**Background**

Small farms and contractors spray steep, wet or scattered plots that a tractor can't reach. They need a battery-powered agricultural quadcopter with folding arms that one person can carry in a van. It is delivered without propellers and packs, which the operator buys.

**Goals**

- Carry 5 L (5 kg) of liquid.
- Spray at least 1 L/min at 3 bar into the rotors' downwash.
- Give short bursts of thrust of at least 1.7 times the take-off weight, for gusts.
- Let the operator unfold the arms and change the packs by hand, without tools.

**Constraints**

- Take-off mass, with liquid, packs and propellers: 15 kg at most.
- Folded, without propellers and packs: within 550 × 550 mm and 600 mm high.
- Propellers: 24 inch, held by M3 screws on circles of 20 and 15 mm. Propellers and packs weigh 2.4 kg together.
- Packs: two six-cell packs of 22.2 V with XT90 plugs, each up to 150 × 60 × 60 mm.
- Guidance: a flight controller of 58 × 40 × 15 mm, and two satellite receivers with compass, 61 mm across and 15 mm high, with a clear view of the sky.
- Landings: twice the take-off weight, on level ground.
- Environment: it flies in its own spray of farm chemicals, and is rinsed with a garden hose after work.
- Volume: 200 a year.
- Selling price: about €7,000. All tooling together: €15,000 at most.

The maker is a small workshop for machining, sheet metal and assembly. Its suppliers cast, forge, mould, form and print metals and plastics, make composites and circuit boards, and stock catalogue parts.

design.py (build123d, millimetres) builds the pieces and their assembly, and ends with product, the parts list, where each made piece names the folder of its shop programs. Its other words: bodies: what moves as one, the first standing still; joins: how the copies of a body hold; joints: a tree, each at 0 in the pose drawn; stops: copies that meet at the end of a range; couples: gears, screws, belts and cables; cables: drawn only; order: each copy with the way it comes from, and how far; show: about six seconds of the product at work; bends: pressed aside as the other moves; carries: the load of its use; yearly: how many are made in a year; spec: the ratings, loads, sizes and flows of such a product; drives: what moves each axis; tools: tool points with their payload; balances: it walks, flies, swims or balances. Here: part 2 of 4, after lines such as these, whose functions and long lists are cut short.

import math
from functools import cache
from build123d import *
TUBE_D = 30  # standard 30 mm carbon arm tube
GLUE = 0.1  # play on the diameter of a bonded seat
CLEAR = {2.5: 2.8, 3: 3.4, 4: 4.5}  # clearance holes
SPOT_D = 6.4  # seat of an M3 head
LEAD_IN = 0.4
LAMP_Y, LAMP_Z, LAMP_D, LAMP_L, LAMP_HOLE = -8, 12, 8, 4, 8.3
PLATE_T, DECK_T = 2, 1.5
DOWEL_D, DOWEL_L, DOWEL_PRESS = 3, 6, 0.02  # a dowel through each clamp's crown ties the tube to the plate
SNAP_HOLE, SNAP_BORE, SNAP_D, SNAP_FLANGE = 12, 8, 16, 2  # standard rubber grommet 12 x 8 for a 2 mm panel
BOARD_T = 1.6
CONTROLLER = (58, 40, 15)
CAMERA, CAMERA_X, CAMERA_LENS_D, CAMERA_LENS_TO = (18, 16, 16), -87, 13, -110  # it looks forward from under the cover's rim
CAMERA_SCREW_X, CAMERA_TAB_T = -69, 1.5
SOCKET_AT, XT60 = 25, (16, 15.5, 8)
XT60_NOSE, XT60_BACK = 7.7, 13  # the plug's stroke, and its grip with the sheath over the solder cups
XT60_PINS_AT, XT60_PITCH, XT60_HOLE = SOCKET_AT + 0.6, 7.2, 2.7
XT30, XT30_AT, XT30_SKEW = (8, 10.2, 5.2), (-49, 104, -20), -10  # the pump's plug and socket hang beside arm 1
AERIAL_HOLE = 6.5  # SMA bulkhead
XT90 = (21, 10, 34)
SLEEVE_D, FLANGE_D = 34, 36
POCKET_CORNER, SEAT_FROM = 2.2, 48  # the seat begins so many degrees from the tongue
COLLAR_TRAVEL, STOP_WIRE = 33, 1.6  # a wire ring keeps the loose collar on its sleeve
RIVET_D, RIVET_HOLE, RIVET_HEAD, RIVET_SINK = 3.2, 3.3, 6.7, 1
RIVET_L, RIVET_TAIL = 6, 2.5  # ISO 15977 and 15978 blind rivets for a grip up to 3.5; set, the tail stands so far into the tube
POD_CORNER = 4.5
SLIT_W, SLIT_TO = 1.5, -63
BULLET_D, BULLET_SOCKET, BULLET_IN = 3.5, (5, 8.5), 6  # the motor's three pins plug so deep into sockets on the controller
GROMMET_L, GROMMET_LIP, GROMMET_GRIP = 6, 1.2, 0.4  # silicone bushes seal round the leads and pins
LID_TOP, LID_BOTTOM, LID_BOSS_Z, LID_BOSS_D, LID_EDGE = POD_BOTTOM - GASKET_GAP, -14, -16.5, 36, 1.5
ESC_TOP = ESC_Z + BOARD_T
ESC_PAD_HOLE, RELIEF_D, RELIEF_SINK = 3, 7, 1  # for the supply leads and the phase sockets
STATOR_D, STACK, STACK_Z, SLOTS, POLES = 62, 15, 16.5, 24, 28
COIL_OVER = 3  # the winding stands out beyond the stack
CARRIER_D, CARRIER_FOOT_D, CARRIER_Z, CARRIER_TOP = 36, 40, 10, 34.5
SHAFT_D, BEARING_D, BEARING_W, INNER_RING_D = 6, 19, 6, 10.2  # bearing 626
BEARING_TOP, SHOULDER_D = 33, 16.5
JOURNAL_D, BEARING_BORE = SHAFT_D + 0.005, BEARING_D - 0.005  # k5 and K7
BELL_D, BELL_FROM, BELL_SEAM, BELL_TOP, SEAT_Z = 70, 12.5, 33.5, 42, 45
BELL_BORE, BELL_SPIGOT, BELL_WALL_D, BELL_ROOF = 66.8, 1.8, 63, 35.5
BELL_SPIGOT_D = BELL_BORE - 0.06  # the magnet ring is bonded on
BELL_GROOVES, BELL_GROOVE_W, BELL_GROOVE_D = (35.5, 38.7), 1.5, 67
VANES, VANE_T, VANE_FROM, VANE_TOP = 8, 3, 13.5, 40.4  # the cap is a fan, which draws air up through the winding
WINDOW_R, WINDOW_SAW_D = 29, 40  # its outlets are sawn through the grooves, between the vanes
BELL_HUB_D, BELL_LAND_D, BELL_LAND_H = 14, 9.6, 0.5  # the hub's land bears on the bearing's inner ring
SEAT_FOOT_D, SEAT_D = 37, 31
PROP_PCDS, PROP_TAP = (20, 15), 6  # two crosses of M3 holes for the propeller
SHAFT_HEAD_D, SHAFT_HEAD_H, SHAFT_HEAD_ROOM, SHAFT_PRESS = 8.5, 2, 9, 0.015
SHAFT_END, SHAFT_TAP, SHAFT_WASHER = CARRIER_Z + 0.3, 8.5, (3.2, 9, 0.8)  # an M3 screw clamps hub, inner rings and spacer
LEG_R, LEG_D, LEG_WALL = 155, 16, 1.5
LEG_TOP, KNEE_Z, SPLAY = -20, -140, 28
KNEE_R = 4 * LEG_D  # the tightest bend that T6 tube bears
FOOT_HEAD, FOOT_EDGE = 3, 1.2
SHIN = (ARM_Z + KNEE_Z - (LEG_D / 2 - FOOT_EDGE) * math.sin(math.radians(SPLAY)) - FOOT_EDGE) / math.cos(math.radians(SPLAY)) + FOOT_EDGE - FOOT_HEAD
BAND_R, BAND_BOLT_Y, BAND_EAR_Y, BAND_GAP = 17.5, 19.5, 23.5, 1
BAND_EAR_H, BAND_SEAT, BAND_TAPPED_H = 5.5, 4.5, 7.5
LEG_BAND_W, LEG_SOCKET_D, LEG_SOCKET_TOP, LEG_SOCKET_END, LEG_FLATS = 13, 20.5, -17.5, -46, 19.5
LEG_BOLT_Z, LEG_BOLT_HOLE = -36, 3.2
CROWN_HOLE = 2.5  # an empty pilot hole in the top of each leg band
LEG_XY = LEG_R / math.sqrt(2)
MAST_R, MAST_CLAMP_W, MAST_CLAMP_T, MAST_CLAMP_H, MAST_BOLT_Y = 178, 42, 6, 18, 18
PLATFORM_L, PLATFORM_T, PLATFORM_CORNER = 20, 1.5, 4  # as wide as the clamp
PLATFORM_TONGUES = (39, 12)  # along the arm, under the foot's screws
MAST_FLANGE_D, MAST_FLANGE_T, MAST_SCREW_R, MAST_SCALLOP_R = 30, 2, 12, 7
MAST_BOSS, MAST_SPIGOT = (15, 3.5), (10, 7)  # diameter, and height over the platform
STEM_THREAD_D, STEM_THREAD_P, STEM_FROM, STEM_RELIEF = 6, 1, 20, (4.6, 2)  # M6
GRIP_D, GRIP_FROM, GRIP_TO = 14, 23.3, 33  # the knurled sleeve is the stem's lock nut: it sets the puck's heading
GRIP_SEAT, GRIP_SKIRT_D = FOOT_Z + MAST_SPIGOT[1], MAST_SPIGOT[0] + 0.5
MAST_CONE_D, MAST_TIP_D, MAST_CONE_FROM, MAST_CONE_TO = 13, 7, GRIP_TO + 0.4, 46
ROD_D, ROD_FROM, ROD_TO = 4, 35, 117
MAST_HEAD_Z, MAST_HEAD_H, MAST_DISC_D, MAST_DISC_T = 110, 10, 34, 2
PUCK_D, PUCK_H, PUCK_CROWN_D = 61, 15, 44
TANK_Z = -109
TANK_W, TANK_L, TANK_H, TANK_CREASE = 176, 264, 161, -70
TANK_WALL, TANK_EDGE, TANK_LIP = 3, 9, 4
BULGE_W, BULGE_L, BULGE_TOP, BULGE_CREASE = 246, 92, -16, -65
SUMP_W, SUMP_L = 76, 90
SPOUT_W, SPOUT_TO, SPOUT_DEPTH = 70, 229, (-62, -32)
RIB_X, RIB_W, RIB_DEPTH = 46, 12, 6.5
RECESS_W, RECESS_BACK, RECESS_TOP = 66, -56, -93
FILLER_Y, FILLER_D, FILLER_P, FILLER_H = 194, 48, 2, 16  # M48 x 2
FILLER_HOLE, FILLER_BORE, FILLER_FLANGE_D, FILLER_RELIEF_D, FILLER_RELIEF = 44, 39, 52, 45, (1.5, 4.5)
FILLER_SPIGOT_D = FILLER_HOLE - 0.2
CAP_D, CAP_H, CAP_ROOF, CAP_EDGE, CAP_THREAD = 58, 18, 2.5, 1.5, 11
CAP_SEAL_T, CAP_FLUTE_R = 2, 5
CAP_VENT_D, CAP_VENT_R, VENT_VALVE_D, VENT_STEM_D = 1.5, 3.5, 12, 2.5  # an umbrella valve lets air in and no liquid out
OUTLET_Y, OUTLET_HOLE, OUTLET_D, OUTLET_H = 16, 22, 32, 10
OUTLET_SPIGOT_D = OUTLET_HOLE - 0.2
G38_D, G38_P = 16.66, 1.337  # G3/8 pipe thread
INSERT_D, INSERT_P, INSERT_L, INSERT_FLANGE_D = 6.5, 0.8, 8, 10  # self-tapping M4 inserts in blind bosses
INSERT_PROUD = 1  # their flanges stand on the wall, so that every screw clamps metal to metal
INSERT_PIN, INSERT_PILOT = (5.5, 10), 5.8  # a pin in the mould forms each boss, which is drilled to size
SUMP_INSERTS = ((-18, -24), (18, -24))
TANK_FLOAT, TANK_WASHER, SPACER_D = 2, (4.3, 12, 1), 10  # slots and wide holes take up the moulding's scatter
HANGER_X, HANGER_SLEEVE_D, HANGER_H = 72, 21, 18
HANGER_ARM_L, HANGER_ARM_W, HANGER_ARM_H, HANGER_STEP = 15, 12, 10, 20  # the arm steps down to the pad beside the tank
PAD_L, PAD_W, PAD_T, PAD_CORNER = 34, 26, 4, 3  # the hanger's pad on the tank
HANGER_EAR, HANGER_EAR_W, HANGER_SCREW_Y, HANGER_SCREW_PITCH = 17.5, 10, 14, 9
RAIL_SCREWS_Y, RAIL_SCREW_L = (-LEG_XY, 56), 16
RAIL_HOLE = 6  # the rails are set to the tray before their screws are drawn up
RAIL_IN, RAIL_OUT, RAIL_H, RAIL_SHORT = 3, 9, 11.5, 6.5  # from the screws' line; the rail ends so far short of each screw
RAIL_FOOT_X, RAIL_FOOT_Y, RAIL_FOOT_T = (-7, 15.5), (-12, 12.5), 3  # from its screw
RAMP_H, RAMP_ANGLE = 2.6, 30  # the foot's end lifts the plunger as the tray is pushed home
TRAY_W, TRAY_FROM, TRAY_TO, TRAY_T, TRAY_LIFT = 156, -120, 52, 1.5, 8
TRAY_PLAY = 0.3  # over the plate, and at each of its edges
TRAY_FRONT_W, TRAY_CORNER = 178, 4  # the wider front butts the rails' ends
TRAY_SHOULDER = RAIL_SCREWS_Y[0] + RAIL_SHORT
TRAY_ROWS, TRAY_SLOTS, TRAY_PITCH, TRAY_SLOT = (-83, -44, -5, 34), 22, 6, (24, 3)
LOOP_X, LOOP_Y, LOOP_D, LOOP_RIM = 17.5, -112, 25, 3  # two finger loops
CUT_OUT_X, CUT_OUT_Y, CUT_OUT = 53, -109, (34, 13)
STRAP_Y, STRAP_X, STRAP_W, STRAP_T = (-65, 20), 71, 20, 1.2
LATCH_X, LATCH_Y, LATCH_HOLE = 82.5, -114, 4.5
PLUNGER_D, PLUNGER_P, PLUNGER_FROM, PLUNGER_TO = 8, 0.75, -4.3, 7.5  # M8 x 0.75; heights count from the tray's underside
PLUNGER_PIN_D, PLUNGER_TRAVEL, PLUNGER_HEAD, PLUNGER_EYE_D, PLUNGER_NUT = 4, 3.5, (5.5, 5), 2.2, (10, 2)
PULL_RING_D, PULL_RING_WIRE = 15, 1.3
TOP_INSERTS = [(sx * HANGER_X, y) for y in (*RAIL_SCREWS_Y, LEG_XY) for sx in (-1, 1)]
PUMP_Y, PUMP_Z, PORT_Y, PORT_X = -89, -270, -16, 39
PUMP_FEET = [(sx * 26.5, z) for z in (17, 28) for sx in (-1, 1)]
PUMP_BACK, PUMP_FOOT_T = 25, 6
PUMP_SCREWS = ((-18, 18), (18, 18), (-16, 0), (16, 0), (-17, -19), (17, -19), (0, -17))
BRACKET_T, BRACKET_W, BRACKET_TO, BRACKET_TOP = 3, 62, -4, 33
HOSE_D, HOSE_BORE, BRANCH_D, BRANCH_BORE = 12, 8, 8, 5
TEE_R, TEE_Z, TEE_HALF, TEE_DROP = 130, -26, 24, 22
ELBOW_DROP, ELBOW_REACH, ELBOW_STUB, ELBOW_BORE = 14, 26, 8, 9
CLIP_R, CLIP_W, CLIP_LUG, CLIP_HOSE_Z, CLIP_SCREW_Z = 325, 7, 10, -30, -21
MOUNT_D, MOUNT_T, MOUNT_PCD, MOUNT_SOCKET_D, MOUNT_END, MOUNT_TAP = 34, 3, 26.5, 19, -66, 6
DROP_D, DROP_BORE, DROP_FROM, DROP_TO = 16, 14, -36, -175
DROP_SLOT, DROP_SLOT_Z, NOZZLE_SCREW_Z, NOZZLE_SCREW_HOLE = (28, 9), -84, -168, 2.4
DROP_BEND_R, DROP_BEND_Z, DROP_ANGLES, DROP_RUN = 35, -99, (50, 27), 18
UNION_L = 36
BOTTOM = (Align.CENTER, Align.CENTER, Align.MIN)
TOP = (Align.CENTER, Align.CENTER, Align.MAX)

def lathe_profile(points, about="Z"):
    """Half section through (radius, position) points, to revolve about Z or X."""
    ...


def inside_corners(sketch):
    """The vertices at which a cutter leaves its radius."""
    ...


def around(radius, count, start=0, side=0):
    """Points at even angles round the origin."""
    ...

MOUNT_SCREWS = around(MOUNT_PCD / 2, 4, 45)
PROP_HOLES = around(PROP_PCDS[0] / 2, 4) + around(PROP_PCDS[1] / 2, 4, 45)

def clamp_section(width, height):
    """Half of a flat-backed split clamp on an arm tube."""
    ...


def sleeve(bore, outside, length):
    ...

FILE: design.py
def fan_cells():
    """The hollows between the fan's vanes."""
    with BuildSketch() as cells:
        Circle(BELL_WALL_D / 2)
        Circle(VANE_FROM, mode=Mode.SUBTRACT)
        with PolarLocations(BELL_D / 4, VANES, 180 / VANES):
            Rectangle(BELL_D / 2, VANE_T, mode=Mode.SUBTRACT)
        fillet(cells.vertices(), POCKET_CORNER)
    return cells.sketch


def make_bell_cap():
    rim, spigot, low, relief = BELL_D / 2, BELL_SPIGOT_D / 2, BELL_SEAM - BELL_SPIGOT, BEARING_TOP + BELL_LAND_H
    with BuildPart() as cap:
        revolve(lathe_profile([
            (BELL_WALL_D / 2, low), (spigot - 0.3, low), (spigot, low + 0.3), (spigot, BELL_SEAM), (rim, BELL_SEAM), (rim, BELL_TOP - LEAD_IN),
            (rim - LEAD_IN, BELL_TOP), (SEAT_FOOT_D / 2, BELL_TOP), (SEAT_D / 2, SEAT_Z), (SHAFT_HEAD_ROOM / 2, SEAT_Z),
            (SHAFT_HEAD_ROOM / 2, SEAT_Z - SHAFT_HEAD_H), (SHAFT_D / 2, SEAT_Z - SHAFT_HEAD_H), (SHAFT_D / 2, BEARING_TOP), (BELL_LAND_D / 2, BEARING_TOP),
            (BELL_LAND_D / 2, relief), (BELL_HUB_D / 2, relief), (BELL_HUB_D / 2, BELL_ROOF), (BELL_WALL_D / 2, BELL_ROOF)]), axis=Axis.Z)
        extrude(Plane.XY.offset(BELL_ROOF) * fan_cells(), amount=VANE_TOP - BELL_ROOF, dir=(0, 0, 1), mode=Mode.SUBTRACT)
        for z in BELL_GROOVES:
            with Locations((0, 0, z)):
                add(sleeve(BELL_GROOVE_D, BELL_D + 2, BELL_GROOVE_W), mode=Mode.SUBTRACT)
                with PolarLocations(WINDOW_R + WINDOW_SAW_D / 2, VANES):
                    Cylinder(WINDOW_SAW_D / 2, BELL_GROOVE_W, align=BOTTOM, mode=Mode.SUBTRACT)
        with Locations(*[(x, y, SEAT_Z) for x, y in PROP_HOLES]):
            Hole(1.5, PROP_TAP)
    return cap.part


SHAFT_CENTRE = (3, 2.5)  # drilled centre in the head


def make_motor_shaft():
    r, pressed, under = JOURNAL_D / 2, (SHAFT_D + SHAFT_PRESS) / 2, SEAT_Z - SHAFT_HEAD_H
    with BuildPart() as shaft:
        revolve(lathe_profile([
            (0, SHAFT_END), (r - LEAD_IN, SHAFT_END), (r, SHAFT_END + LEAD_IN), (r, BEARING_TOP), (pressed, BEARING_TOP + 0.5), (pressed, under),
            (SHAFT_HEAD_D / 2, under), (SHAFT_HEAD_D / 2, SEAT_Z), (SHAFT_CENTRE[0] / 2, SEAT_Z),
            (SHAFT_CENTRE[0] / 2, SEAT_Z - SHAFT_CENTRE[1]), (0, SEAT_Z - SHAFT_CENTRE[1] - 0.9)]), axis=Axis.Z)
        with Locations((0, 0, SHAFT_END)):
            Cylinder(1.5, SHAFT_TAP, align=BOTTOM, mode=Mode.SUBTRACT)
    return shaft.part


def make_stator():
    with BuildPart() as stator:
        with BuildSketch(Plane.XY.offset(STACK_Z)):  # laminations
            Circle(STATOR_D / 2)
            with PolarLocations(STATOR_D / 2 - 4, SLOTS, 180 / SLOTS):
                Rectangle(10, 1.2, mode=Mode.SUBTRACT)
            Circle(CARRIER_D / 2, mode=Mode.SUBTRACT)
        extrude(amount=STACK)
        with BuildSketch(Plane.XY.offset(STACK_Z - COIL_OVER)):  # a coil on each tooth
            with PolarLocations(STATOR_D / 2 - 5.5, SLOTS):
                Rectangle(8, 4.2)
        extrude(amount=STACK + 2 * COIL_OVER)
    return stator.part


def make_magnet_ring():
    with BuildPart() as ring:
        with Locations((0, 0, BELL_FROM)):
            add(sleeve(BELL_BORE, BELL_D, BELL_SEAM - BELL_FROM))
        with BuildSketch(Plane.XY.offset(STACK_Z)):
            with PolarLocations(STATOR_D / 2 + 0.4, POLES):
                Rectangle(2.3, 5.6, align=(Align.MIN, Align.CENTER))
        extrude(amount=STACK)
    return ring.part


# ================================================================ legs and masts

def band_section(ear):
    """Upper half of a split band on an arm tube."""
    with BuildSketch() as section:
        Circle(BAND_R)
        Rectangle(2 * BAND_EAR_Y, 2 * ear)
        fillet(inside_corners(section.sketch_local), POCKET_CORNER)
        with Locations((0, BAND_GAP / 2)):
            Rectangle(3 * BAND_EAR_Y, 2 * BAND_R, align=(Align.CENTER, Align.MIN), mode=Mode.INTERSECT)
        Circle(TUBE_D / 2, mode=Mode.SUBTRACT)
    return section.sketch


BAND_BOLTS = ((0, -BAND_BOLT_Y), (0, BAND_BOLT_Y))


def make_leg_band():
    with BuildPart() as strap:
        extrude(Plane.YZ * band_section(BAND_EAR_H), amount=LEG_BAND_W / 2, dir=(1, 0, 0), both=True)
        with Locations(*[(x, y, BAND_R) for x, y in BAND_BOLTS]):
            CounterBoreHole(CLEAR[3] / 2, SPOT_D / 2, BAND_R - BAND_SEAT)
        Hole(CROWN_HOLE / 2)
    return strap.part


def leg_bracket_section(end=LEG_SOCKET_TOP):
    """The lower half of a band, with a web that runs down to the leg's socket."""
    with BuildSketch() as section:
        add(band_section(BAND_TAPPED_H), rotation=180)
        Rectangle(LEG_SOCKET_D, -LEG_SOCKET_END, align=(Align.CENTER, Align.MAX))
        Circle(TUBE_D / 2, mode=Mode.SUBTRACT)
        fillet(inside_corners(section.sketch_local), POCKET_CORNER)
        Rectangle(3 * BAND_EAR_Y, -2 * end, mode=Mode.INTERSECT)
    return section.sketch


def make_leg_bracket():
    with BuildPart() as bracket:
        extrude(Plane.YZ * leg_bracket_section(), amount=LEG_BAND_W / 2, dir=(1, 0, 0), both=True)
        with Locations(*BAND_BOLTS):
            Hole(1.5)
        with BuildSketch(Plane.XY.offset(LEG_SOCKET_END)):
            Circle(LEG_SOCKET_D / 2)
            Rectangle(LEG_FLATS, LEG_SOCKET_D, mode=Mode.INTERSECT)
        extrude(amount=LEG_SOCKET_TOP - LEG_SOCKET_END)
        bore = (LEG_D + GLUE) / 2
        revolve(lathe_profile([(0, LEG_SOCKET_END), (bore + LEAD_IN, LEG_SOCKET_END), (bore, LEG_SOCKET_END + LEAD_IN), (bore, LEG_TOP), (0, LEG_TOP)]),
                axis=Axis.Z, mode=Mode.SUBTRACT)
        with Locations(Pos(0, 0, LEG_BOLT_Z) * Rot(0, 90, 0)):
            Hole(LEG_BOLT_HOLE / 2)
    return bracket.part


FOOT_AT = Pos(0, 0, KNEE_Z) * Rot(0, 180 - SPLAY, 0) * Pos(0, 0, SHIN)


def make_leg():
    with BuildPart() as leg:
        with BuildLine(Plane.XZ):
            FilletPolyline((0, LEG_TOP), (0, KNEE_Z), (FOOT_AT.position.X, FOOT_AT.position.Z), radius=KNEE_R)
        with BuildSketch(Plane.XY.offset(LEG_TOP)):
            Circle(LEG_D / 2)
            Circle(LEG_D / 2 - LEG_WALL, mode=Mode.SUBTRACT)
        sweep()
        with Locations(Pos(0, 0, LEG_BOLT_Z) * Rot(0, 90, 0)):
            Cylinder(LEG_BOLT_HOLE / 2, LEG_D + 2, mode=Mode.SUBTRACT)
    return leg.part


HANGER_REACH = LEG_XY - HANGER_X


HANGER_SCREWS = [(0, HANGER_SCREW_Y, side * HANGER_SCREW_PITCH / 2) for side in (-1, 1)]


def hanger_sleeve():
    with BuildSketch() as plan:
        Circle(HANGER_SLEEVE_D / 2)
        Rectangle(HANGER_EAR_W, HANGER_EAR, align=(Align.CENTER, Align.MIN))
        fillet(inside_corners(plan.sketch_local), POCKET_CORNER)
    return plan.sketch


@cache
def hanger_outline():
    """Sleeve, arm and pad from above."""
    with BuildSketch() as outline:
        add(hanger_sleeve())
        Rectangle(HANGER_ARM_L, HANGER_ARM_W, align=(Align.MIN, Align.CENTER))
        with Locations((HANGER_ARM_L, 0)):
            RectangleRounded(PAD_L, PAD_W, PAD_CORNER, align=(Align.MIN, Align.CENTER))
        fillet(inside_corners(outline.sketch_local), POCKET_CORNER)
    return outline.sketch


def hanger_slot():
    """With the hanger's swing on its leg, it finds the tank's insert."""
    with BuildSketch() as slot:
        with Locations((HANGER_REACH, 0)):
            SlotCenterToCenter(TANK_FLOAT, CLEAR[4])
    return slot.sketch


def make_tank_hanger():
    """It is the same above and below, so one piece serves left and right."""
    with BuildPart() as hanger:
        extrude(hanger_outline(), amount=HANGER_ARM_H / 2, dir=(0, 0, 1), both=True)
        with Locations(*[(HANGER_STEP, 0, side * (PAD_T + HANGER_ARM_H) / 2) for side in (-1, 1)]):  # the pad
            Box(PAD_L, PAD_W, HANGER_ARM_H, align=(Align.MIN, Align.CENTER, Align.CENTER), mode=Mode.SUBTRACT)
        extrude(hanger_sleeve(), amount=HANGER_H / 2, dir=(0, 0, 1), both=True)
        with BuildSketch():
            Circle((LEG_D + GLUE) / 2)
            Rectangle(SLIT_W, HANGER_EAR + 1, align=(Align.CENTER, Align.MIN))
            add(hanger_slot())
        extrude(amount=HANGER_H / 2, both=True, mode=Mode.SUBTRACT)
        with Locations(*[Pos(*p) * Rot(0, 90, 0) for p in HANGER_SCREWS]):  # pinch screws
            Cylinder(1.5, HANGER_EAR_W / 2, align=BOTTOM, mode=Mode.SUBTRACT)
            Cylinder(CLEAR[3] / 2, HANGER_EAR_W / 2, align=TOP, mode=Mode.SUBTRACT)
    return hanger.part


MAST_BOLTS = ((0, -MAST_BOLT_Y), (0, MAST_BOLT_Y))
MAST_SCREWS = around(MAST_SCREW_R, 2)

MAST_SCALLOPS = around(MAST_FLANGE_D / 2 + 0.5, 4, 45)


def make_mast_clamp():
    with BuildPart() as clamp:
        extrude(Plane.YZ * clamp_section(MAST_CLAMP_W, MAST_CLAMP_H), amount=MAST_CLAMP_T / 2, dir=(1, 0, 0), both=True)
        with Locations(*[(x, y, MAST_CLAMP_H) for x, y in MAST_BOLTS]):
            Hole(CLEAR[3] / 2)
    return clamp.part


def make_mast_platform():
    """A thin plate across the clamp, held by the clamp's own bolts."""
    with BuildPart() as platform:
        with BuildSketch() as outline:
            RectangleRounded(PLATFORM_L, MAST_CLAMP_W, PLATFORM_CORNER)
            SlotOverall(*PLATFORM_TONGUES)
            fillet(inside_corners(outline.sketch_local), PLATFORM_CORNER - 1)
            with Locations(*MAST_BOLTS):
                Circle(CLEAR[3] / 2, mode=Mode.SUBTRACT)
            with Locations(*MAST_SCREWS):
                Circle(CLEAR[2.5] / 2, mode=Mode.SUBTRACT)
        extrude(amount=PLATFORM_T)
    return platform.part


def make_mast_foot():
    with BuildPart() as foot:
        with BuildSketch():  # cross-shaped base
            Circle(MAST_FLANGE_D / 2)
            with Locations(*MAST_SCALLOPS):
                Circle(MAST_SCALLOP_R, mode=Mode.SUBTRACT)
            with PolarLocations(MAST_SCREW_R, 4):
                Circle(CLEAR[2.5] / 2, mode=Mode.SUBTRACT)
        extrude(amount=MAST_FLANGE_T)
        for d, height in (MAST_BOSS, MAST_SPIGOT):
            Cylinder(d / 2, height, align=BOTTOM)
        Hole(STEM_THREAD_D / 2)
    return foot.part


def make_mast_sleeve():
    """Knurled outside; its skirt goes over the foot's spigot, on which it seats."""
    outside, skirt, bore = GRIP_D / 2, GRIP_SKIRT_D / 2, STEM_THREAD_D / 2
    with BuildPart() as nut:
        revolve(lathe_profile([(skirt, GRIP_FROM), (outside - LEAD_IN, GRIP_FROM), (outside, GRIP_FROM + LEAD_IN), (outside, GRIP_TO), (bore, GRIP_TO),
                               (bore, GRIP_SEAT), (skirt, GRIP_SEAT)]), axis=Axis.Z)
    return nut.part


STEM_THREAD_TO = MAST_CONE_FROM - STEM_RELIEF[1]


def make_mast_stem():
    """The cone that holds the rod; it screws into the foot, and comes off for packing."""
    shank, relief = STEM_THREAD_D / 2, STEM_RELIEF[0] / 2
    with BuildPart() as stem:
        revolve(lathe_profile([(0, STEM_FROM), (shank - LEAD_IN, STEM_FROM), (shank, STEM_FROM + LEAD_IN), (shank, STEM_THREAD_TO), (relief, STEM_THREAD_TO),
                               (relief, MAST_CONE_FROM), (MAST_CONE_D / 2, MAST_CONE_FROM), (MAST_TIP_D / 2, MAST_CONE_TO), (0, MAST_CONE_TO)]), axis=Axis.Z)
        with Locations((0, 0, MAST_CONE_TO)):
            Hole((ROD_D + GLUE) / 2, MAST_CONE_TO - ROD_FROM)
    return stem.part


def make_mast_rod():
    with BuildPart() as rod:
        Cylinder(ROD_D / 2, ROD_TO - ROD_FROM, align=BOTTOM)
    return rod.part


def make_mast_head():
    under = MAST_HEAD_H - MAST_DISC_T
    with BuildPart() as head:
        revolve(lathe_profile([(0, 0), (MAST_TIP_D / 2, 0), (MAST_CONE_D / 2, under), (MAST_DISC_D / 2, under), (MAST_DISC_D / 2, MAST_HEAD_H), (0, MAST_HEAD_H)]), axis=Axis.Z)
        Cylinder((ROD_D + GLUE) / 2, ROD_TO - MAST_HEAD_Z, align=BOTTOM, mode=Mode.SUBTRACT)
    return head.part


# ================================================================ tank, tray and spray gear

def tank_block(x, y, top, slopes, inset):
    """A round-edged block of the tank between the limits x and y, under top and over its slopes, set in by a wall's thickness."""
    with BuildPart() as block:
        with Locations((sum(x) / 2, sum(y) / 2, top - TANK_EDGE)):
            Box(x[1] - x[0] - 2 * TANK_EDGE, y[1] - y[0] - 2 * TANK_EDGE, TANK_H + top - 2 * TANK_EDGE, align=TOP)
        for slope in slopes:
            split(bisect_by=slope.offset(TANK_EDGE))
        offset(amount=TANK_EDGE - inset, kind=Kind.ARC)
    return block.part


def creases(part):
    """The edges at which two faces meet at an angle."""
    normals = {}
    for face in part.faces():
        for edge in face.edges():
            normals.setdefault(edge, []).append(face.normal_at(edge @ 0.5))
    return [edge for edge, pair in normals.items() if pair[0].get_angle(pair[-1]) > 20]


def tank_form(inset):
    """The tank as a solid: its outside, or with a wall's thickness its inside."""
    sides = {s: Plane((s * SUMP_W / 2, 0, -TANK_H), z_dir=(-s * (TANK_H + BULGE_CREASE), 0, (BULGE_W - SUMP_W) / 2)) for s in (-1, 1)}
    ends = [Plane((0, s * SUMP_L / 2, -TANK_H), z_dir=(0, -s * (TANK_H + TANK_CREASE), (TANK_L - SUMP_L) / 2)) for s in (-1, 1)]
    spout_floor = Plane((0, TANK_L / 2, SPOUT_DEPTH[0]), z_dir=(0, SPOUT_DEPTH[0] - SPOUT_DEPTH[1], SPOUT_TO - TANK_L / 2))
    with BuildPart() as form:
        add(tank_block((-TANK_W / 2, TANK_W / 2), (-TANK_L / 2, TANK_L / 2), 0, [*sides.values(), *ends], inset))
        for s in (-1, 1):  # bulges between the legs
            add(tank_block(sorted((s * BULGE_W / 4, s * BULGE_W / 2)), (-BULGE_L / 2, BULGE_L / 2), BULGE_TOP, [sides[s]], inset))
        add(tank_block((-SPOUT_W / 2, SPOUT_W / 2), (TANK_L / 2 - 30, SPOUT_TO), 0, [spout_floor], inset))
        if inset:  # the melt rounds the creases from inside
            fillet([e for e in creases(form.part) if (e @ 0.5).Z < 0], inset)
        with BuildSketch(Plane.XZ):  # two stiffening grooves along the top
            with Locations((-RIB_X, 0), (RIB_X, 0)):
                SlotOverall(2 * (RIB_DEPTH + inset), RIB_W + 2 * inset, rotation=90)
        extrude(amount=TANK_L / 2 + 1, both=True, mode=Mode.SUBTRACT)
        fillet(form.edges(Select.NEW), TANK_LIP - inset)
        with BuildPart(mode=Mode.SUBTRACT) as recess:  # room for the pump's motor
            with Locations((0, RECESS_BACK + inset, RECESS_TOP + inset)):
                Box(RECESS_W + 2 * inset, 90, 90, align=(Align.CENTER, Align.MAX, Align.MAX))
            fillet(recess.edges(), 4 + inset)
        fillet(form.edges(Select.NEW), TANK_LIP - inset)
    return form.part


INSERT_PLACES = [Pos(x, y, 0) for x, y in TOP_INSERTS] + [Pos(x, y, -TANK_H) * Rot(180, 0, 0) for x, y in SUMP_INSERTS]


def insert_pin():
    """The mould's pin, which forms the hole for an insert."""
    with BuildPart() as pin:
        Cylinder(INSERT_PIN[0] / 2, INSERT_PIN[1], align=TOP)
    return pin.part


def insert_boss():
    """The melt that builds up round a pin, inside the tank: it leaves the hole blind and the wall tight."""
    with BuildPart() as boss:
        add(insert_pin())
        offset(amount=TANK_WALL, kind=Kind.ARC)
        split(bisect_by=Plane.XY.offset(-TANK_WALL / 2), keep=Keep.BOTTOM)
    return boss.part


def make_tank():
    with BuildPart() as tank:
        add(tank_form(0))
        add(tank_form(TANK_WALL), mode=Mode.SUBTRACT)
        with Locations(*INSERT_PLACES):
            add(insert_boss())
            Hole(INSERT_PILOT / 2, INSERT_PIN[1])
        with Locations((0, FILLER_Y, 0)):
            Cylinder(FILLER_HOLE / 2, 4 * TANK_WALL, mode=Mode.SUBTRACT)
        with Locations((0, OUTLET_Y, -TANK_H)):
            Cylinder(OUTLET_HOLE / 2, 4 * TANK_WALL, mode=Mode.SUBTRACT)
    return tank.part


CAP_Z = FILLER_H + CAP_SEAL_T * 0.8 + CAP_ROOF - CAP_H  # the seal is squeezed by a fifth
CAP_FLUTES = around(CAP_D / 2 + CAP_FLUTE_R - 1, 12)
CAP_VENTS = around(CAP_VENT_R, 4)


def make_filler_neck():
    """Spin-welded into the spout."""
    bore, spigot, flange, relief, crest = (d / 2 for d in (FILLER_BORE, FILLER_SPIGOT_D, FILLER_FLANGE_D, FILLER_RELIEF_D, FILLER_D))
    low, high = FILLER_RELIEF
    with BuildPart() as neck:
        revolve(lathe_profile([(bore, -TANK_WALL), (spigot, -TANK_WALL), (spigot, 0), (flange, 0), (flange, low), (relief, low), (relief, high), (crest, high),
                               (crest, FILLER_H - 1), (crest - 1, FILLER_H), (bore, FILLER_H)]), axis=Axis.Z)
    return neck.part


def make_tank_cap():
    with BuildPart() as cap:
        Cylinder(CAP_D / 2, CAP_H, align=BOTTOM)
        chamfer(cap.edges().group_by(Axis.Z)[-1], CAP_EDGE)
        Cylinder(FILLER_D / 2, CAP_H - CAP_ROOF, align=BOTTOM, mode=Mode.SUBTRACT)
        with Locations(*CAP_FLUTES):
            Cylinder(CAP_FLUTE_R, CAP_H, align=BOTTOM, mode=Mode.SUBTRACT)
        Hole(VENT_STEM_D / 2)
        with Locations(*CAP_VENTS):
            Hole(CAP_VENT_D / 2)
    return cap.part


def make_outlet_boss():
    with BuildPart() as boss:
        Cylinder(OUTLET_D / 2, OUTLET_H, align=TOP)
        Cylinder(OUTLET_SPIGOT_D / 2, TANK_WALL, align=BOTTOM)
        Hole(G38_D / 2)
    return boss.part


RAIL_MIDDLE, RAIL_SPAN = sum(RAIL_SCREWS_Y) / 2, RAIL_SCREWS_Y[1] - RAIL_SCREWS_Y[0]
RAIL_L, RAIL_END = RAIL_SPAN - 2 * RAIL_SHORT, RAIL_SPAN / 2 + RAIL_FOOT_Y[1]
RAIL_SCREWS = [(0, side * RAIL_SPAN / 2) for side in (-1, 1)]
LATCH_HOLES = [(LATCH_X - HANGER_X, side * (RAIL_MIDDLE - LATCH_Y)) for side in (-1, 1)]
GROOVE_TO = TRAY_W / 2 + TRAY_PLAY - HANGER_X
RAMP_L = RAMP_H / math.tan(math.radians(RAMP_ANGLE))


def rail_wall():
    with BuildSketch() as wall:
        with Locations((RAIL_IN, 0)):
            Rectangle(RAIL_OUT - RAIL_IN, RAIL_L, align=(Align.MIN, Align.CENTER))
    return wall.sketch


def rail_outline():
    """The rail from above, with a foot at each end."""
    with BuildSketch() as outline:
        add(rail_wall())
        with Locations(*[(sum(RAIL_FOOT_X) / 2, side * (RAIL_SPAN + sum(RAIL_FOOT_Y)) / 2) for side in (-1, 1)]):
            RectangleRounded(RAIL_FOOT_X[1] - RAIL_FOOT_X[0], RAIL_FOOT_Y[1] - RAIL_FOOT_Y[0], 1.5)
        fillet(inside_corners(outline.sketch_local), POD_CORNER)
    return outline.sketch


def make_tray_rail():
    """Both its ends are alike, so one piece serves left and right."""
    with BuildPart() as rail:
        extrude(rail_outline(), amount=RAIL_FOOT_T, dir=(0, 0, 1))
        extrude(rail_wall(), amount=RAIL_H)
        with Locations((GROOVE_TO, 0, TRAY_LIFT)):  # groove for the tray's edge
            Box(RAIL_OUT, RAIL_L, TRAY_T + TRAY_PLAY, align=(Align.MAX, Align.CENTER, Align.MIN), mode=Mode.SUBTRACT)
        with BuildSketch(Plane.YZ):  # ramps for the plunger
            for side in (-1, 1):
                Polygon((side * RAIL_END, RAIL_FOOT_T - RAMP_H), (side * RAIL_END, RAIL_FOOT_T), (side * (RAIL_END - RAMP_L), RAIL_FOOT_T), align=None)
        extrude(amount=RAIL_FOOT_X[1], dir=(1, 0, 0), both=True, mode=Mode.SUBTRACT)
        with Locations(*RAIL_SCREWS):
            Hole(RAIL_HOLE / 2)
        with Locations(*LATCH_HOLES):
            Hole(LATCH_HOLE / 2)
    return rail.part


def make_battery_tray():
    loops = [(side * LOOP_X, LOOP_Y) for side in (-1, 1)]
    with BuildPart() as tray:
        with BuildSketch() as deck:
            with Locations((0, TRAY_FROM)):
                RectangleRounded(TRAY_W, TRAY_TO - TRAY_FROM, TRAY_CORNER, align=(Align.CENTER, Align.MIN))
                RectangleRounded(TRAY_FRONT_W, TRAY_SHOULDER - TRAY_FROM, TRAY_CORNER, align=(Align.CENTER, Align.MIN))
            with Locations(*loops):
                Circle(LOOP_D / 2 + LOOP_RIM)
            fillet([v for v in deck.vertices() if math.isclose(v.Y, TRAY_FROM) and abs(v.X) < 2 * LOOP_X], 2)
            with Locations(*loops):
                Circle(LOOP_D / 2, mode=Mode.SUBTRACT)
            with Locations(*[(side * CUT_OUT_X, CUT_OUT_Y) for side in (-1, 1)]):
                RectangleRounded(*CUT_OUT, TRAY_CORNER, mode=Mode.SUBTRACT)
            with Locations(*[(0, y) for y in TRAY_ROWS]):
                with GridLocations(TRAY_PITCH, 0, TRAY_SLOTS, 1):
                    SlotOverall(*TRAY_SLOT, rotation=90, mode=Mode.SUBTRACT)
            with Locations(*[(side * STRAP_X, y) for y in STRAP_Y for side in (-1, 1)]):
                SlotOverall(STRAP_W + 2, 2, rotation=90, mode=Mode.SUBTRACT)
            with Locations((LATCH_X, LATCH_Y)):
                Circle(PLUNGER_D / 2 + 0.1, mode=Mode.SUBTRACT)
        extrude(amount=TRAY_T)
    return tray.part


BRACKET_BACK = PUMP_Y + PUMP_BACK
BRACKET_Z = TANK_Z - TANK_H - INSERT_PROUD - BRACKET_T
BRACKET_HOLES = [(x, z + PUMP_Z - BRACKET_Z) for x, z in PUMP_FEET]
BRACKET_H = BRACKET_TOP + PUMP_Z - BRACKET_Z


def bracket_slots():
    with BuildSketch() as slots:
        with Locations(*SUMP_INSERTS):
            SlotCenterToCenter(TANK_FLOAT, CLEAR[4])
    return slots.sketch


def make_pump_bracket():
    with BuildPart() as bracket:
        with BuildSketch(Plane.YZ):
            with Locations((BRACKET_BACK, 0)):
                RectangleRounded(99, 99, 2 * BRACKET_T, align=Align.MIN)
                Rectangle(BRACKET_TO - BRACKET_BACK, BRACKET_H, align=Align.MIN, mode=Mode.INTERSECT)
            with Locations((BRACKET_BACK + BRACKET_T, BRACKET_T)):
                RectangleRounded(99, 99, BRACKET_T, align=Align.MIN, mode=Mode.SUBTRACT)
        extrude(amount=BRACKET_W / 2, both=True)
        extrude(bracket_slots(), amount=BRACKET_T, mode=Mode.SUBTRACT)
        with Locations(*[Pos(x, BRACKET_BACK, z) * Rot(90, 0, 0) for x, z in BRACKET_HOLES]):
            Hole(CLEAR[3] / 2)
    return bracket.part


def make_nozzle_mount():
    length, socket, seat = LID_BOSS_Z - MOUNT_END, MOUNT_SOCKET_D / 2, (DROP_D + GLUE) / 2
    with BuildPart() as mount:
        revolve(lathe_profile([
            (DROP_BORE / 2, 0), (MOUNT_D / 2, 0), (MOUNT_D / 2, -MOUNT_T), (socket, -MOUNT_T), (socket, 0.3 - length), (socket - 0.3, -length),
            (seat + 0.3, -length), (seat, 0.3 - length), (seat, DROP_FROM - LID_BOSS_Z), (DROP_BORE / 2, DROP_FROM - LID_BOSS_Z)]), axis=Axis.Z)
        with Locations(*MOUNT_SCREWS):
            Hole(CLEAR[3] / 2, MOUNT_T)
    return mount.part


def make_drop_tube():
    with BuildPart() as tube:
        with Locations((0, 0, DROP_TO)):
            add(sleeve(DROP_BORE, DROP_D, DROP_FROM - DROP_TO))
        with BuildSketch(Plane.YZ):  # way in for the hose
            with Locations((0, DROP_SLOT_Z)):
                SlotOverall(*DROP_SLOT, rotation=90)
        extrude(amount=-DROP_D, mode=Mode.SUBTRACT)
        with Locations(Pos(0, 0, NOZZLE_SCREW_Z) * Rot(90, 0, 0)):
            Cylinder(NOZZLE_SCREW_HOLE / 2, DROP_D, align=BOTTOM, mode=Mode.SUBTRACT)
    return tube.part


def make_hose_clip():
    with BuildPart() as clip:
        with BuildSketch(Plane.YZ):
            Circle(TUBE_D / 2 + 2)
            Rectangle(CLIP_LUG, -CLIP_HOSE_Z, align=(Align.CENTER, Align.MAX))
            with Locations((0, CLIP_HOSE_Z)):
                Circle(BRANCH_D / 2 + 2)
                Circle(BRANCH_D / 2 + 0.3, mode=Mode.SUBTRACT)
            Circle(TUBE_D / 2 + 0.05, mode=Mode.SUBTRACT)
            Rectangle(1, -CLIP_HOSE_Z, align=(Align.CENTER, Align.MAX), mode=Mode.SUBTRACT)
        extrude(amount=CLIP_W / 2, both=True)
        with Locations(Pos(0, 0, CLIP_SCREW_Z) * Rot(90, 0, 0)):  # pinch screw
            Cylinder(1.2, CLIP_LUG / 2, align=BOTTOM, mode=Mode.SUBTRACT)
            Cylinder(0.85, CLIP_LUG / 2, align=TOP, mode=Mode.SUBTRACT)
    return clip.part


# ================================================================ bought parts

def socket_screw(d, length):
    """ISO 4762"""
    head, key = {2.5: (4.5, 2), 3: (5.5, 2.5), 4: (7, 3)}[d]
    with BuildPart() as screw:
        Cylinder(head / 2, d, align=BOTTOM)
        chamfer(screw.edges().group_by(Axis.Z)[-1], d / 10)
        Cylinder(d / 2, length, align=TOP)
        with BuildSketch(Plane.XY.offset(d)):
            RegularPolygon(key / 2, 6, major_radius=False)
        extrude(amount=-0.55 * d, mode=Mode.SUBTRACT)
    return screw.part


def button_screw(d, length):
    """ISO 7380"""
    head, height, key = {2.5: (4.7, 1.4, 1.5), 4: (7.6, 2.2, 2.5)}[d]
    with BuildPart() as screw:
        revolve(lathe_profile([(0, -length), (d / 2, -length), (d / 2, 0), (head / 2, 0), (head / 2, 0.15 * height), (0.455 * head, 0.4 * height),
                               (0.205 * head, height), (0, height)]), axis=Axis.Z)
        with BuildSketch(Plane.XY.offset(height)):
            RegularPolygon(key / 2, 6, major_radius=False)
        extrude(amount=-0.7 * height, mode=Mode.SUBTRACT)
    return screw.part


def flanged_screw():
    """ISO 7380-2, M4"""
    with BuildPart() as screw:
        add(button_screw(4, RAIL_SCREW_L))
        Cylinder(9.4 / 2, 0.6, align=BOTTOM)
    return screw.part


def dowel_pin():
    """ISO 2338"""
    with BuildPart() as pin:
        Cylinder(DOWEL_D / 2, DOWEL_L, align=BOTTOM)
        chamfer(pin.edges().filter_by(GeomType.CIRCLE), 0.3)
    return pin.part


def tapping_screw(d, length):
    with BuildPart() as screw:
        revolve(lathe_profile([(0, -length), (0.1 * d, -length), (d / 2, 0.8 * d - length), (d / 2, 0), (0.95 * d, 0), (0.95 * d, 0.48 * d),
                               (0.62 * d, 0.83 * d), (0, 0.83 * d)]), axis=Axis.Z)
        with Locations((0, 0, 0.83 * d)):
            for turn in (0, 90):
                Box(d, 0.2 * d, 0.8 * d, rotation=(0, 0, turn), mode=Mode.SUBTRACT)
    return screw.part


def hexagon(flats, height, bore):
    with BuildPart() as nut:
        with BuildSketch():
            RegularPolygon(flats / 2, 6, major_radius=False)
            Circle(bore / 2, mode=Mode.SUBTRACT)
        extrude(amount=height)
    return nut.part


def lock_nut():
    """ISO 10511, M3"""
    with BuildPart() as nut:
        add(hexagon(5.5, 2.4, 3))
        add(sleeve(3, 5.2, 4))
    return nut.part


def standoff(height, stud):
    with BuildPart() as post:
        Cylinder(0.59 * 5.5, height, align=BOTTOM)
        chamfer(post.edges().filter_by(GeomType.CIRCLE), 0.44)
        with BuildSketch():
            RegularPolygon(5.5 / 2, 6, major_radius=False, rotation=30)
        extrude(amount=height, mode=Mode.INTERSECT)
        with Locations((0, 0, height)):
            Cylinder(1.5, 6, align=TOP, mode=Mode.SUBTRACT)
        Cylinder(1.175, 0.75, align=TOP)  # undercut
        with Locations((0, 0, -0.75)):
            Cylinder(1.5, stud - 0.75, align=TOP)
        chamfer(post.edges().group_by(Axis.Z)[0], 0.3)
    return post.part


def heat_set_insert(d, length):
    with BuildPart() as insert:
        Cylinder((d + 1) / 2, length, align=TOP)
        Hole(d / 2)
    return insert.part


def tapping_insert():
    """It cuts its own thread in the tank's boss, and seats on its flange."""
    with BuildPart() as insert:
        Cylinder(INSERT_D / 2, INSERT_L, align=TOP)
        chamfer(insert.edges().group_by(Axis.Z)[0], INSERT_P)
        Cylinder(INSERT_FLANGE_D / 2, INSERT_PROUD, align=BOTTOM)
        Hole(2)
    return insert.part


def blind_rivet(grip, flush):
    rim = RIVET_HEAD / 2
    head = [(RIVET_D / 2, -RIVET_SINK), (rim, 0), (1, 0.05)] if flush else [(RIVET_D / 2, 0), (rim, 0), (rim, 0.45), (2.2, 1.05), (1, 1.3)]
    with BuildPart() as rivet:
        revolve(lathe_profile([(0, -grip - RIVET_TAIL), (1.7, -grip - RIVET_TAIL), (2.3, -grip - 1.4), (RIVET_D / 2, -grip), *head, (1, -1.5), (0, -1.5)]), axis=Axis.Z)
    return rivet.part


def o_ring(bore, cord):
    with BuildPart() as ring:
        Torus((bore + cord) / 2, cord / 2)
    return ring.part


def snap_ring():
    with BuildPart() as ring:
        Torus(SLEEVE_D / 2, STOP_WIRE / 2, major_angle=350, align=None)
    return ring.part


def block(length, width, height, edge=1.5):
    with BuildPart() as box:
        with BuildSketch():
            RectangleRounded(length, width, edge)
        extrude(amount=height)
    return box.part


def foot_plug():
    with BuildPart() as plug:
        Cylinder(LEG_D / 2, FOOT_HEAD, align=BOTTOM)
        fillet(plug.edges().group_by(Axis.Z)[-1], FOOT_EDGE)
        Cylinder(LEG_D / 2 - LEG_WALL, 11, align=TOP)
        Cylinder(4, 11, align=TOP, mode=Mode.SUBTRACT)
    return plug.part


def flight_controller():
    with BuildPart() as case:
        add(block(*CONTROLLER, edge=4))
        chamfer(case.faces().sort_by(Axis.Z)[-1].edges(), 1)
        with Locations((0, 0, CONTROLLER[2] / 2)):  # keyed sockets
            with GridLocations(12, CONTROLLER[1], 4, 2):
                Box(9, 6, 4.5, mode=Mode.SUBTRACT)
            with GridLocations(CONTROLLER[0], 12, 2, 2):
                Box(6, 9, 4.5, mode=Mode.SUBTRACT)
    return case.part


def grommet(hole, leads, length=GROMMET_L):
    """A flanged bush that is pushed into a hole along x, with a way for each lead."""
    body, lip = (hole + GROMMET_GRIP) / 2, hole / 2 + GROMMET_LIP
    with BuildPart() as bush:
        revolve(lathe_profile([(0, -GROMMET_LIP), (lip, -GROMMET_LIP), (lip, 0), (body, 0), (body, length - 1), (body - 0.4, length), (0, length)], "X"), axis=Axis.X)
        for y, z, d in leads:
            with Locations(Pos(0, y, z) * Rot(0, 90, 0)):
                Hole(d / 2)
    return bush.part


PIN_TIP_Z = ESC_TOP + BULLET_SOCKET[1] - BULLET_IN


def phase_pin():
    """Soldered to an end of the winding, and potted with it against the coils."""
    with BuildPart() as pin:
        Cylinder(BULLET_D / 2, STACK_Z - COIL_OVER - PIN_TIP_Z, align=BOTTOM)
        chamfer(pin.edges().group_by(Axis.Z)[0], 1)
    return pin.part


def phase_socket():
    """It stands on the controller, with its tail through the board."""
    outside, height, bore, tail = BULLET_SOCKET[0] / 2, BULLET_SOCKET[1], BULLET_D / 2 - 0.02, ESC_PAD_HOLE / 2 - 0.1
    with BuildPart() as socket:
        revolve(lathe_profile([(0, -BOARD_T - 0.4), (tail, -BOARD_T - 0.4), (tail, 0), (outside, 0), (outside, height), (bore + 0.5, height),
                               (bore, height - 0.8), (bore, height - BULLET_IN - 1), (0, height - BULLET_IN - 1)]), axis=Axis.Z)
    return socket.part


def panel_grommet():
    with BuildPart() as ring:
        with Locations((0, 0, SNAP_FLANGE / 2), (0, 0, -PLATE_T - SNAP_FLANGE / 2)):
            Cylinder(SNAP_D / 2, SNAP_FLANGE)
        fillet(ring.edges().filter_by(GeomType.CIRCLE), 0.4 * SNAP_FLANGE)
        Cylinder(SNAP_HOLE / 2, PLATE_T, align=TOP)
        Hole(SNAP_BORE / 2)
    return ring.part


def umbrella_valve():
    """Its stem is pulled through the cap's roof from inside, and its rim presses on the roof round the vent holes."""
    stem, rim = VENT_STEM_D / 2, VENT_VALVE_D / 2
    with BuildPart() as valve:
        revolve(lathe_profile([(0, -1.6), (2, -1.5), (rim, -0.3), (rim, 0.15), (rim - 0.6, 0.15), (3, -0.6), (2, 0), (stem, 0), (stem, CAP_ROOF),
                               (stem + 0.5, CAP_ROOF), (stem + 0.5, CAP_ROOF + 0.5), (0.7, CAP_ROOF + 2.5), (0, CAP_ROOF + 2.5)]), axis=Axis.Z)
    return valve.part


def camera():
    """It stands on the lower plate by the tab of its case."""
    length, width, height = CAMERA
    with BuildPart() as case:
        with Locations((CAMERA_X, 0, -PLATE_T / 2)):
            Box(*CAMERA)
            chamfer(case.edges().filter_by(Axis.X), 1.5)
        with BuildSketch():
            with Locations((CAMERA_SCREW_X, 0)):
                RectangleRounded(length + 4, width - 4, 2)
                Circle(CLEAR[3] / 2, mode=Mode.SUBTRACT)
        extrude(amount=CAMERA_TAB_T)
        with Locations(Pos(CAMERA_LENS_TO, 0, -PLATE_T / 2) * Rot(0, 90, 0)):  # lens barrel, with its glass set back
            Cylinder(CAMERA_LENS_D / 2, 6, align=BOTTOM)
            Cylinder(CAMERA_LENS_D / 2 - 0.5, CAMERA_X - CAMERA_LENS_TO, align=BOTTOM)
            Cone(CAMERA_LENS_D / 2 - 1, 3, 1, align=BOTTOM, mode=Mode.SUBTRACT)
    return case.part


def xt30_half(nose):
    """The XT30 socket, or the plug with its nose, which points to -x."""
    tight = 0.04 if nose else 0
    with BuildPart() as half:
        with BuildSketch(Plane.YZ) as section:
            Rectangle(*XT30[1:])
            chamfer(section.vertices().group_by(Axis.X)[-1], 1.2)
        extrude(amount=XT30[0] if nose else -XT30[0])
        Box(5, XT30[1] - 2.4 + tight, XT30[2] - 2 + tight, align=(Align.MAX, Align.CENTER, Align.CENTER), mode=Mode.ADD if nose else Mode.SUBTRACT)
    return half.part


def xt60_key(length, play):
    """The keyed nose of an XT60 plug."""
    with BuildPart() as key:
        with BuildSketch(Plane.YZ) as section:
            Rectangle(XT60[1] - 2 + play, XT60[2] - 2 + play)
            chamfer(section.vertices().group_by(Axis.X)[-1], 1.8)
        extrude(amount=-length)
    return key.part


def xt60_socket():
    with BuildPart() as socket:
        Box(*XT60, align=(Align.MAX, Align.CENTER, Align.CENTER))
        add(xt60_key(XT60_NOSE, -0.04), mode=Mode.SUBTRACT)
        with Locations(*[(XT60_PINS_AT - SOCKET_AT - XT60[0], side * XT60_PITCH / 2) for side in (-1, 1)]):
            Cylinder(1.2, XT60[2] / 2 + BOARD_T + 1, align=TOP)
    return socket.part


def xt60_plug():
    with BuildPart() as plug:
        Box(XT60_BACK, *XT60[1:], align=(Align.MIN, Align.CENTER, Align.CENTER))
        add(xt60_key(XT60_NOSE, 0))
    return plug.part


def xt90_plug():
    with BuildPart() as plug:
        with BuildSketch() as section:
            Rectangle(*XT90[:2])
            chamfer(section.vertices().group_by(Axis.X)[-1], 3)
        extrude(amount=XT90[2] / 2, both=True)
        with Locations((0, 0, -XT90[2] / 2)):
            with GridLocations(11, 0, 2, 1):
                Cylinder(2.3, 10, align=BOTTOM, mode=Mode.SUBTRACT)
        with Locations((0, 0, 4)):  # seam of the strain relief
            with GridLocations(0, XT90[1], 1, 2):
                Box(XT90[0], 1, 0.8, mode=Mode.SUBTRACT)
    return plug.part


def status_lamp():
    with BuildPart() as lamp:
        revolve(lathe_profile([(0, -LAMP_L), (LAMP_D / 2, -LAMP_L), (LAMP_D / 2, 0), (LAMP_D / 2 + 1, 0), (LAMP_D / 2 + 1, 0.8), (2.5, 2), (0, 2)]), axis=Axis.Z)
    return lamp.part


def aerial():
    with BuildPart() as whip:
        Cylinder(AERIAL_HOLE / 2 - 0.075, 7, align=BOTTOM)
        Cylinder(4.8, 16, align=TOP)
        with Locations(Pos(0, 0, -16) * Rot(0, 135, 0)):
            Sphere(5)
            Cone(4.4, 3.2, 76, align=BOTTOM)
    return whip.part


def gps_puck():
    with BuildPart() as puck:
        with BuildSketch(Plane.XZ):
            with BuildLine():
                Polyline((PUCK_CROWN_D / 2 + 0.6, PUCK_H - 1.5), (PUCK_CROWN_D / 2 + 0.6, PUCK_H - 3), (PUCK_CROWN_D / 2 - 0.6, PUCK_H - 3),
                         (PUCK_CROWN_D / 2 - 0.6, PUCK_H - 0.8), (PUCK_CROWN_D / 2 - 3, PUCK_H), (0, PUCK_H), (0, 0), (PUCK_CROWN_D / 2, 0))
                ThreePointArc((PUCK_CROWN_D / 2, 0), (PUCK_D / 2 - 3.5, 1.3), (PUCK_D / 2, 5.5))
                ThreePointArc((PUCK_D / 2, 5.5), (PUCK_D / 2 - 2.8, 10.5), (PUCK_CROWN_D / 2 + 0.6, PUCK_H - 1.5))
            make_face()
        revolve(axis=Axis.Z)
        with Locations(Pos(5 - PUCK_D / 2, 0, 6) * Rot(0, -90, 0)):  # cable outlet
            Cone(4.2, 3.2, 12, align=BOTTOM)
    return puck.part


def battery_strap():
    """A loop through two slots of the tray, lying slack in two bows."""
    def loop(grow):
        x, under = STRAP_X + grow, -STRAP_T / 2 - grow
        with BuildSketch() as inside:
            with BuildLine():
                Polyline((x, 6), (x, under), (-x, under), (-x, 6))
                Spline((-x, 6), (-STRAP_X * 0.62, 38 + grow), (0, TRAY_T + STRAP_T / 2 + grow), (STRAP_X * 0.62, 38 + grow), (x, 6),
                       tangents=((0, 1), (1, 0), (1, 0), (1, 0), (0, -1)))
            make_face()
        return inside.sketch
    with BuildPart() as strap:
        with BuildSketch(Plane.XZ):
            add(loop(STRAP_T / 2))
            add(loop(-STRAP_T / 2), mode=Mode.SUBTRACT)
        extrude(amount=STRAP_W / 2, both=True)
    return strap.part


PLUNGER_EYE_Z = PLUNGER_TO + PLUNGER_HEAD[1] / 2


def plunger_body():
    """Threaded all along; the spring inside it is not drawn."""
    with BuildPart() as body:
        with Locations((0, 0, PLUNGER_FROM)):
            Cylinder(PLUNGER_D / 2, PLUNGER_TO - PLUNGER_FROM, align=BOTTOM)
        chamfer(body.edges().filter_by(GeomType.CIRCLE), LEAD_IN)
        Hole(PLUNGER_PIN_D / 2 + 0.03)
    return body.part


def plunger_pin():
    pin, head, tip, top = PLUNGER_PIN_D / 2, PLUNGER_HEAD[0] / 2, PLUNGER_FROM - PLUNGER_TRAVEL, PLUNGER_TO + PLUNGER_HEAD[1]
    with BuildPart() as plunger:
        revolve(lathe_profile([(0, tip), (pin - 1, tip), (pin, tip + 0.6), (pin, PLUNGER_TO), (head, PLUNGER_TO), (head, top - 0.6), (head - 0.6, top), (0, top)]), axis=Axis.Z)
        with Locations(Pos(0, 0, PLUNGER_EYE_Z) * Rot(0, 90, 0)):  # eye for the ring
            Hole(PLUNGER_EYE_D / 2)
    return plunger.part

def pull_ring():
    mean = (PULL_RING_D - PULL_RING_WIRE) / 2
    with BuildPart() as ring:
        with Locations(Pos(0, 0, PLUNGER_EYE_Z + mean - (PLUNGER_EYE_D - PULL_RING_WIRE) / 2 + 0.02) * Rot(90, 0, 0)):
            Torus(mean, PULL_RING_WIRE / 2)
    return ring.part


def pump_motor():
    """Motor can, crank case and feet."""
    with BuildPart() as case:
        revolve(lathe_profile([(0, 23), (25, 23), (25, 37), (23, 37), (23, 65), (22, 66), (0, 66)]), axis=Axis.Z)
        with Locations((0, -9, -25)):
            Box(40, 9 + PUMP_BACK - PUMP_FOOT_T, 50, align=(Align.CENTER, Align.MIN, Align.MIN))
        with BuildSketch(Plane.XZ.offset(-PUMP_BACK)):
            with Locations((0, 22.5)):
                RectangleRounded(BRACKET_W, 21, 4)
            with Locations(*PUMP_FEET):
                Circle(1.5, mode=Mode.SUBTRACT)
        extrude(amount=PUMP_FOOT_T + 2)
        revolve(lathe_profile([(0, -14), (2.55, -14), (2.55, -8), (8, -8), (8, 8), (2.55, 8), (2.55, 27), (19, 27), (19, 60), (2.55, 60), (2.55, 64), (0, 64)]),
                axis=Axis.Z, mode=Mode.SUBTRACT)
        with Locations((0, -9, 0)):
            Box(14, 8, 14, mode=Mode.SUBTRACT)
    return case.part


def pump_rotor():
    with BuildPart() as rotor:
        revolve(lathe_profile([(0, -13.95), (2.5, -13.95), (2.5, 30), (14, 30), (14, 56), (2.5, 56), (2.5, 63.95), (0, 63.95)]), axis=Axis.Z)
        with Locations((1.2, 0, 0)):  # eccentric that rocks the diaphragm
            Cylinder(6, 8)
    return rotor.part


PUMP_FACE = 23


def pump_head():
    with BuildPart() as head:
        with BuildSketch(Plane.XZ.offset(9)):
            with Locations((0, -1.5)):
                RectangleRounded(42, 48, 4)
        extrude(amount=PUMP_FACE - 9)
        with BuildSketch(Plane.XZ.offset(PUMP_FACE)):  # valve domes
            with Locations((-7.5, 1), (7.5, 1)):
                SlotOverall(28, 9, rotation=90)
        extrude(amount=3.5)
        with BuildSketch(Plane.XZ.offset(PUMP_FACE)):  # bosses over the valves and the bypass
            with Locations((-7.5, 10), (7.5, 10)):
                Circle(3.5)
            with Locations((-8, -11)):
                Circle(5.5)
        extrude(amount=5)
        with BuildSketch(Plane.XZ.offset(9)):  # lugs round the outer screws
            with Locations(*[(x, z) for x, z in PUMP_SCREWS if x]):
                Circle(5.5)
        extrude(amount=PUMP_FACE - 9)
        with Locations((0, PORT_Y - 1, -25)):  # pressure switch
            Box(29, 16, 9, align=TOP)
        with Locations(Pos(0, PORT_Y, 0) * Rot(0, 90, 0)):
            Cylinder(6, 2 * PORT_X)
            Cylinder(3, 2 * PORT_X, mode=Mode.SUBTRACT)
        for side in (-1, 1):  # ports with union nuts
            with Locations(Pos(side * PORT_X, PORT_Y, 0) * Rot(0, side * 90, 0)):
                Cylinder(8.2, 13, align=TOP)
                with PolarLocations(8.4, 10):
                    Cylinder(0.9, 9, align=TOP, mode=Mode.SUBTRACT)
                Cylinder(HOSE_D / 2, PORT_DEPTH, align=TOP, mode=Mode.SUBTRACT)
                Cylinder(3, 14, align=TOP, mode=Mode.SUBTRACT)
        with Locations((4 - PORT_X, PORT_Y, -7)):  # the suction port's nut is slit, and pinched at two ears
            with GridLocations(0, 4, 1, 2):
                Box(7, 3, 8, align=TOP)
            with Locations(Pos(0, 0, -4.5) * Rot(90, 0, 0)):
                Cylinder(2.2, 10)
        with Locations(*[Pos(x, -PUMP_FACE, z) * Rot(90, 0, 0) for x, z in PUMP_SCREWS]):
            Cylinder(1.1, 6.5, align=TOP, mode=Mode.SUBTRACT)
    return head.part


COLLET_H, PORT_DEPTH = 3, 11


def push_in_port(d, length):
    """Barrel of a push-in fitting, from its mouth at z = 0 downward."""
    with BuildPart() as port:
        revolve(lathe_profile([(0, 0), (d / 2 + 3.2, 0), (d / 2 + 3.2, 5 - length), (d / 2 + 1.5, 3 - length), (d / 2 + 1.5, -length), (0, -length)]), axis=Axis.Z)
    return port.part


def push_in_bore(d, bore, length):
    with BuildPart() as way:
        Cylinder(d / 2, PORT_DEPTH, align=TOP)
        Cylinder(bore / 2, length, align=TOP)
    return way.part


def fitting(ports):
    """Push-in fitting with (place, hose, bore, length) for each mouth."""
    with BuildPart() as body:
        for place, d, _, length in ports:
            add(place * push_in_port(d, length))
        for place, d, bore, length in ports:
            add(place * push_in_bore(d, bore, length), mode=Mode.SUBTRACT)
    return body.part


TEE_PORTS = (Pos(0, TEE_HALF, 0) * Rot(-90, 0, 0), Pos(0, -TEE_HALF, 0) * Rot(90, 0, 0), Pos(0, 0, -TEE_DROP) * Rot(180, 0, 0))
UNION_PORTS = (Location(), Pos(0, 0, -UNION_L) * Rot(180, 0, 0))
ELBOW_PORT = Pos(-ELBOW_REACH, 0, -ELBOW_DROP) * Rot(0, -90, 0)
TIE_W, TIE_T = 3.6, 1.2


def cable_tie():
    with BuildPart() as tie:
        add(Rot(0, 90, 0) * Pos(0, 0, -TIE_W / 2) * sleeve(TUBE_D, TUBE_D + 2 * TIE_T, TIE_W))
        with Locations((0, TUBE_D / 2 + 0.2, -2)):
            Box(6, 4, 5, align=(Align.CENTER, Align.MIN, Align.CENTER))
    return tie.part


def hose_tee():
    with BuildPart() as tee:
        add(fitting([(TEE_PORTS[0], BRANCH_D, BRANCH_BORE, TEE_HALF), (TEE_PORTS[1], BRANCH_D, BRANCH_BORE, TEE_HALF), (TEE_PORTS[2], HOSE_D, HOSE_BORE, TEE_DROP - 1)]))
        with Locations((0, 0, 3.5)):  # saddle with a groove for the tie
            Box(9, 8, -TEE_Z - TUBE_D / 2 - 3.5, align=BOTTOM)
        add(Pos(0, 0, -TEE_Z) * Rot(0, 90, 0) * Pos(0, 0, -TIE_W / 2) * sleeve(TUBE_D - 2, TUBE_D + 2 * TIE_T, TIE_W), mode=Mode.SUBTRACT)
    return tee.part


def hose_union():
    return fitting([(place, BRANCH_D, BRANCH_BORE, UNION_L / 2) for place in UNION_PORTS])


def outlet_elbow():
    with BuildPart() as elbow:
        Cylinder(G38_D / 2, ELBOW_STUB, align=BOTTOM)
        add(Pos(0, 0, -4) * hexagon(20, 4, 1))
        Cylinder(8, ELBOW_DROP + 8, align=TOP)
        add(ELBOW_PORT * push_in_port(HOSE_D, ELBOW_REACH - 4))
        add(ELBOW_PORT * push_in_bore(HOSE_D, HOSE_BORE, ELBOW_REACH), mode=Mode.SUBTRACT)
        with Locations((0, 0, -ELBOW_DROP - ELBOW_BORE / 2)):
            Cylinder(ELBOW_BORE / 2, 2 * ELBOW_DROP, align=BOTTOM, mode=Mode.SUBTRACT)
    return elbow.part


def strainer():
    """It stands in the elbow and comes out with it for cleaning."""
    stem = ELBOW_BORE / 2 + 0.02
    with BuildPart() as basket:
        revolve(lathe_profile([(3.5, -6), (stem, -6), (stem, 0), (7, 0), (7, 20), (0, 20), (0, 19), (6, 19), (6, 1), (3.5, 1)]), axis=Axis.Z)
        with Locations((0, 0, 11)):
            with PolarLocations(6.5, 10):
                Box(3, 1.5, 12, mode=Mode.SUBTRACT)
    return basket.part


def hose(path, d, bore):
    with BuildPart() as tube:
        with BuildSketch(Plane(path @ 0, z_dir=path % 0)):
            Circle(d / 2)
            Circle(bore / 2, mode=Mode.SUBTRACT)
        sweep(path=path)
    return tube.part


def hose_between(start, leads, corners, end, bend):
    """A 12 mm hose from one mouth to another; leads: how far from each mouth its first corner lies."""
    with BuildLine() as path:
        FilletPolyline((start * Pos(0, 0, -PORT_DEPTH)).position, (start * Pos(0, 0, leads[0])).position, *corners,
                       (end * Pos(0, 0, leads[1])).position, (end * Pos(0, 0, -PORT_DEPTH)).position, radius=bend)
    return hose(path.wire(), HOSE_D, HOSE_BORE)


@cache
def drop_hose_path():
    with BuildLine(Plane.XZ) as path:
        down = Line((0, DROP_TO + 12), (0, DROP_BEND_Z))
        out = JernArc(down @ 1, down % 1, DROP_BEND_R, DROP_ANGLES[0])
        run = PolarLine(out @ 1, DROP_RUN, direction=out % 1)
        level = JernArc(run @ 1, run % 1, DROP_BEND_R, DROP_ANGLES[1])
        PolarLine(level @ 1, PORT_DEPTH + COLLET_H + 1, direction=level % 1)
    return path.wire()
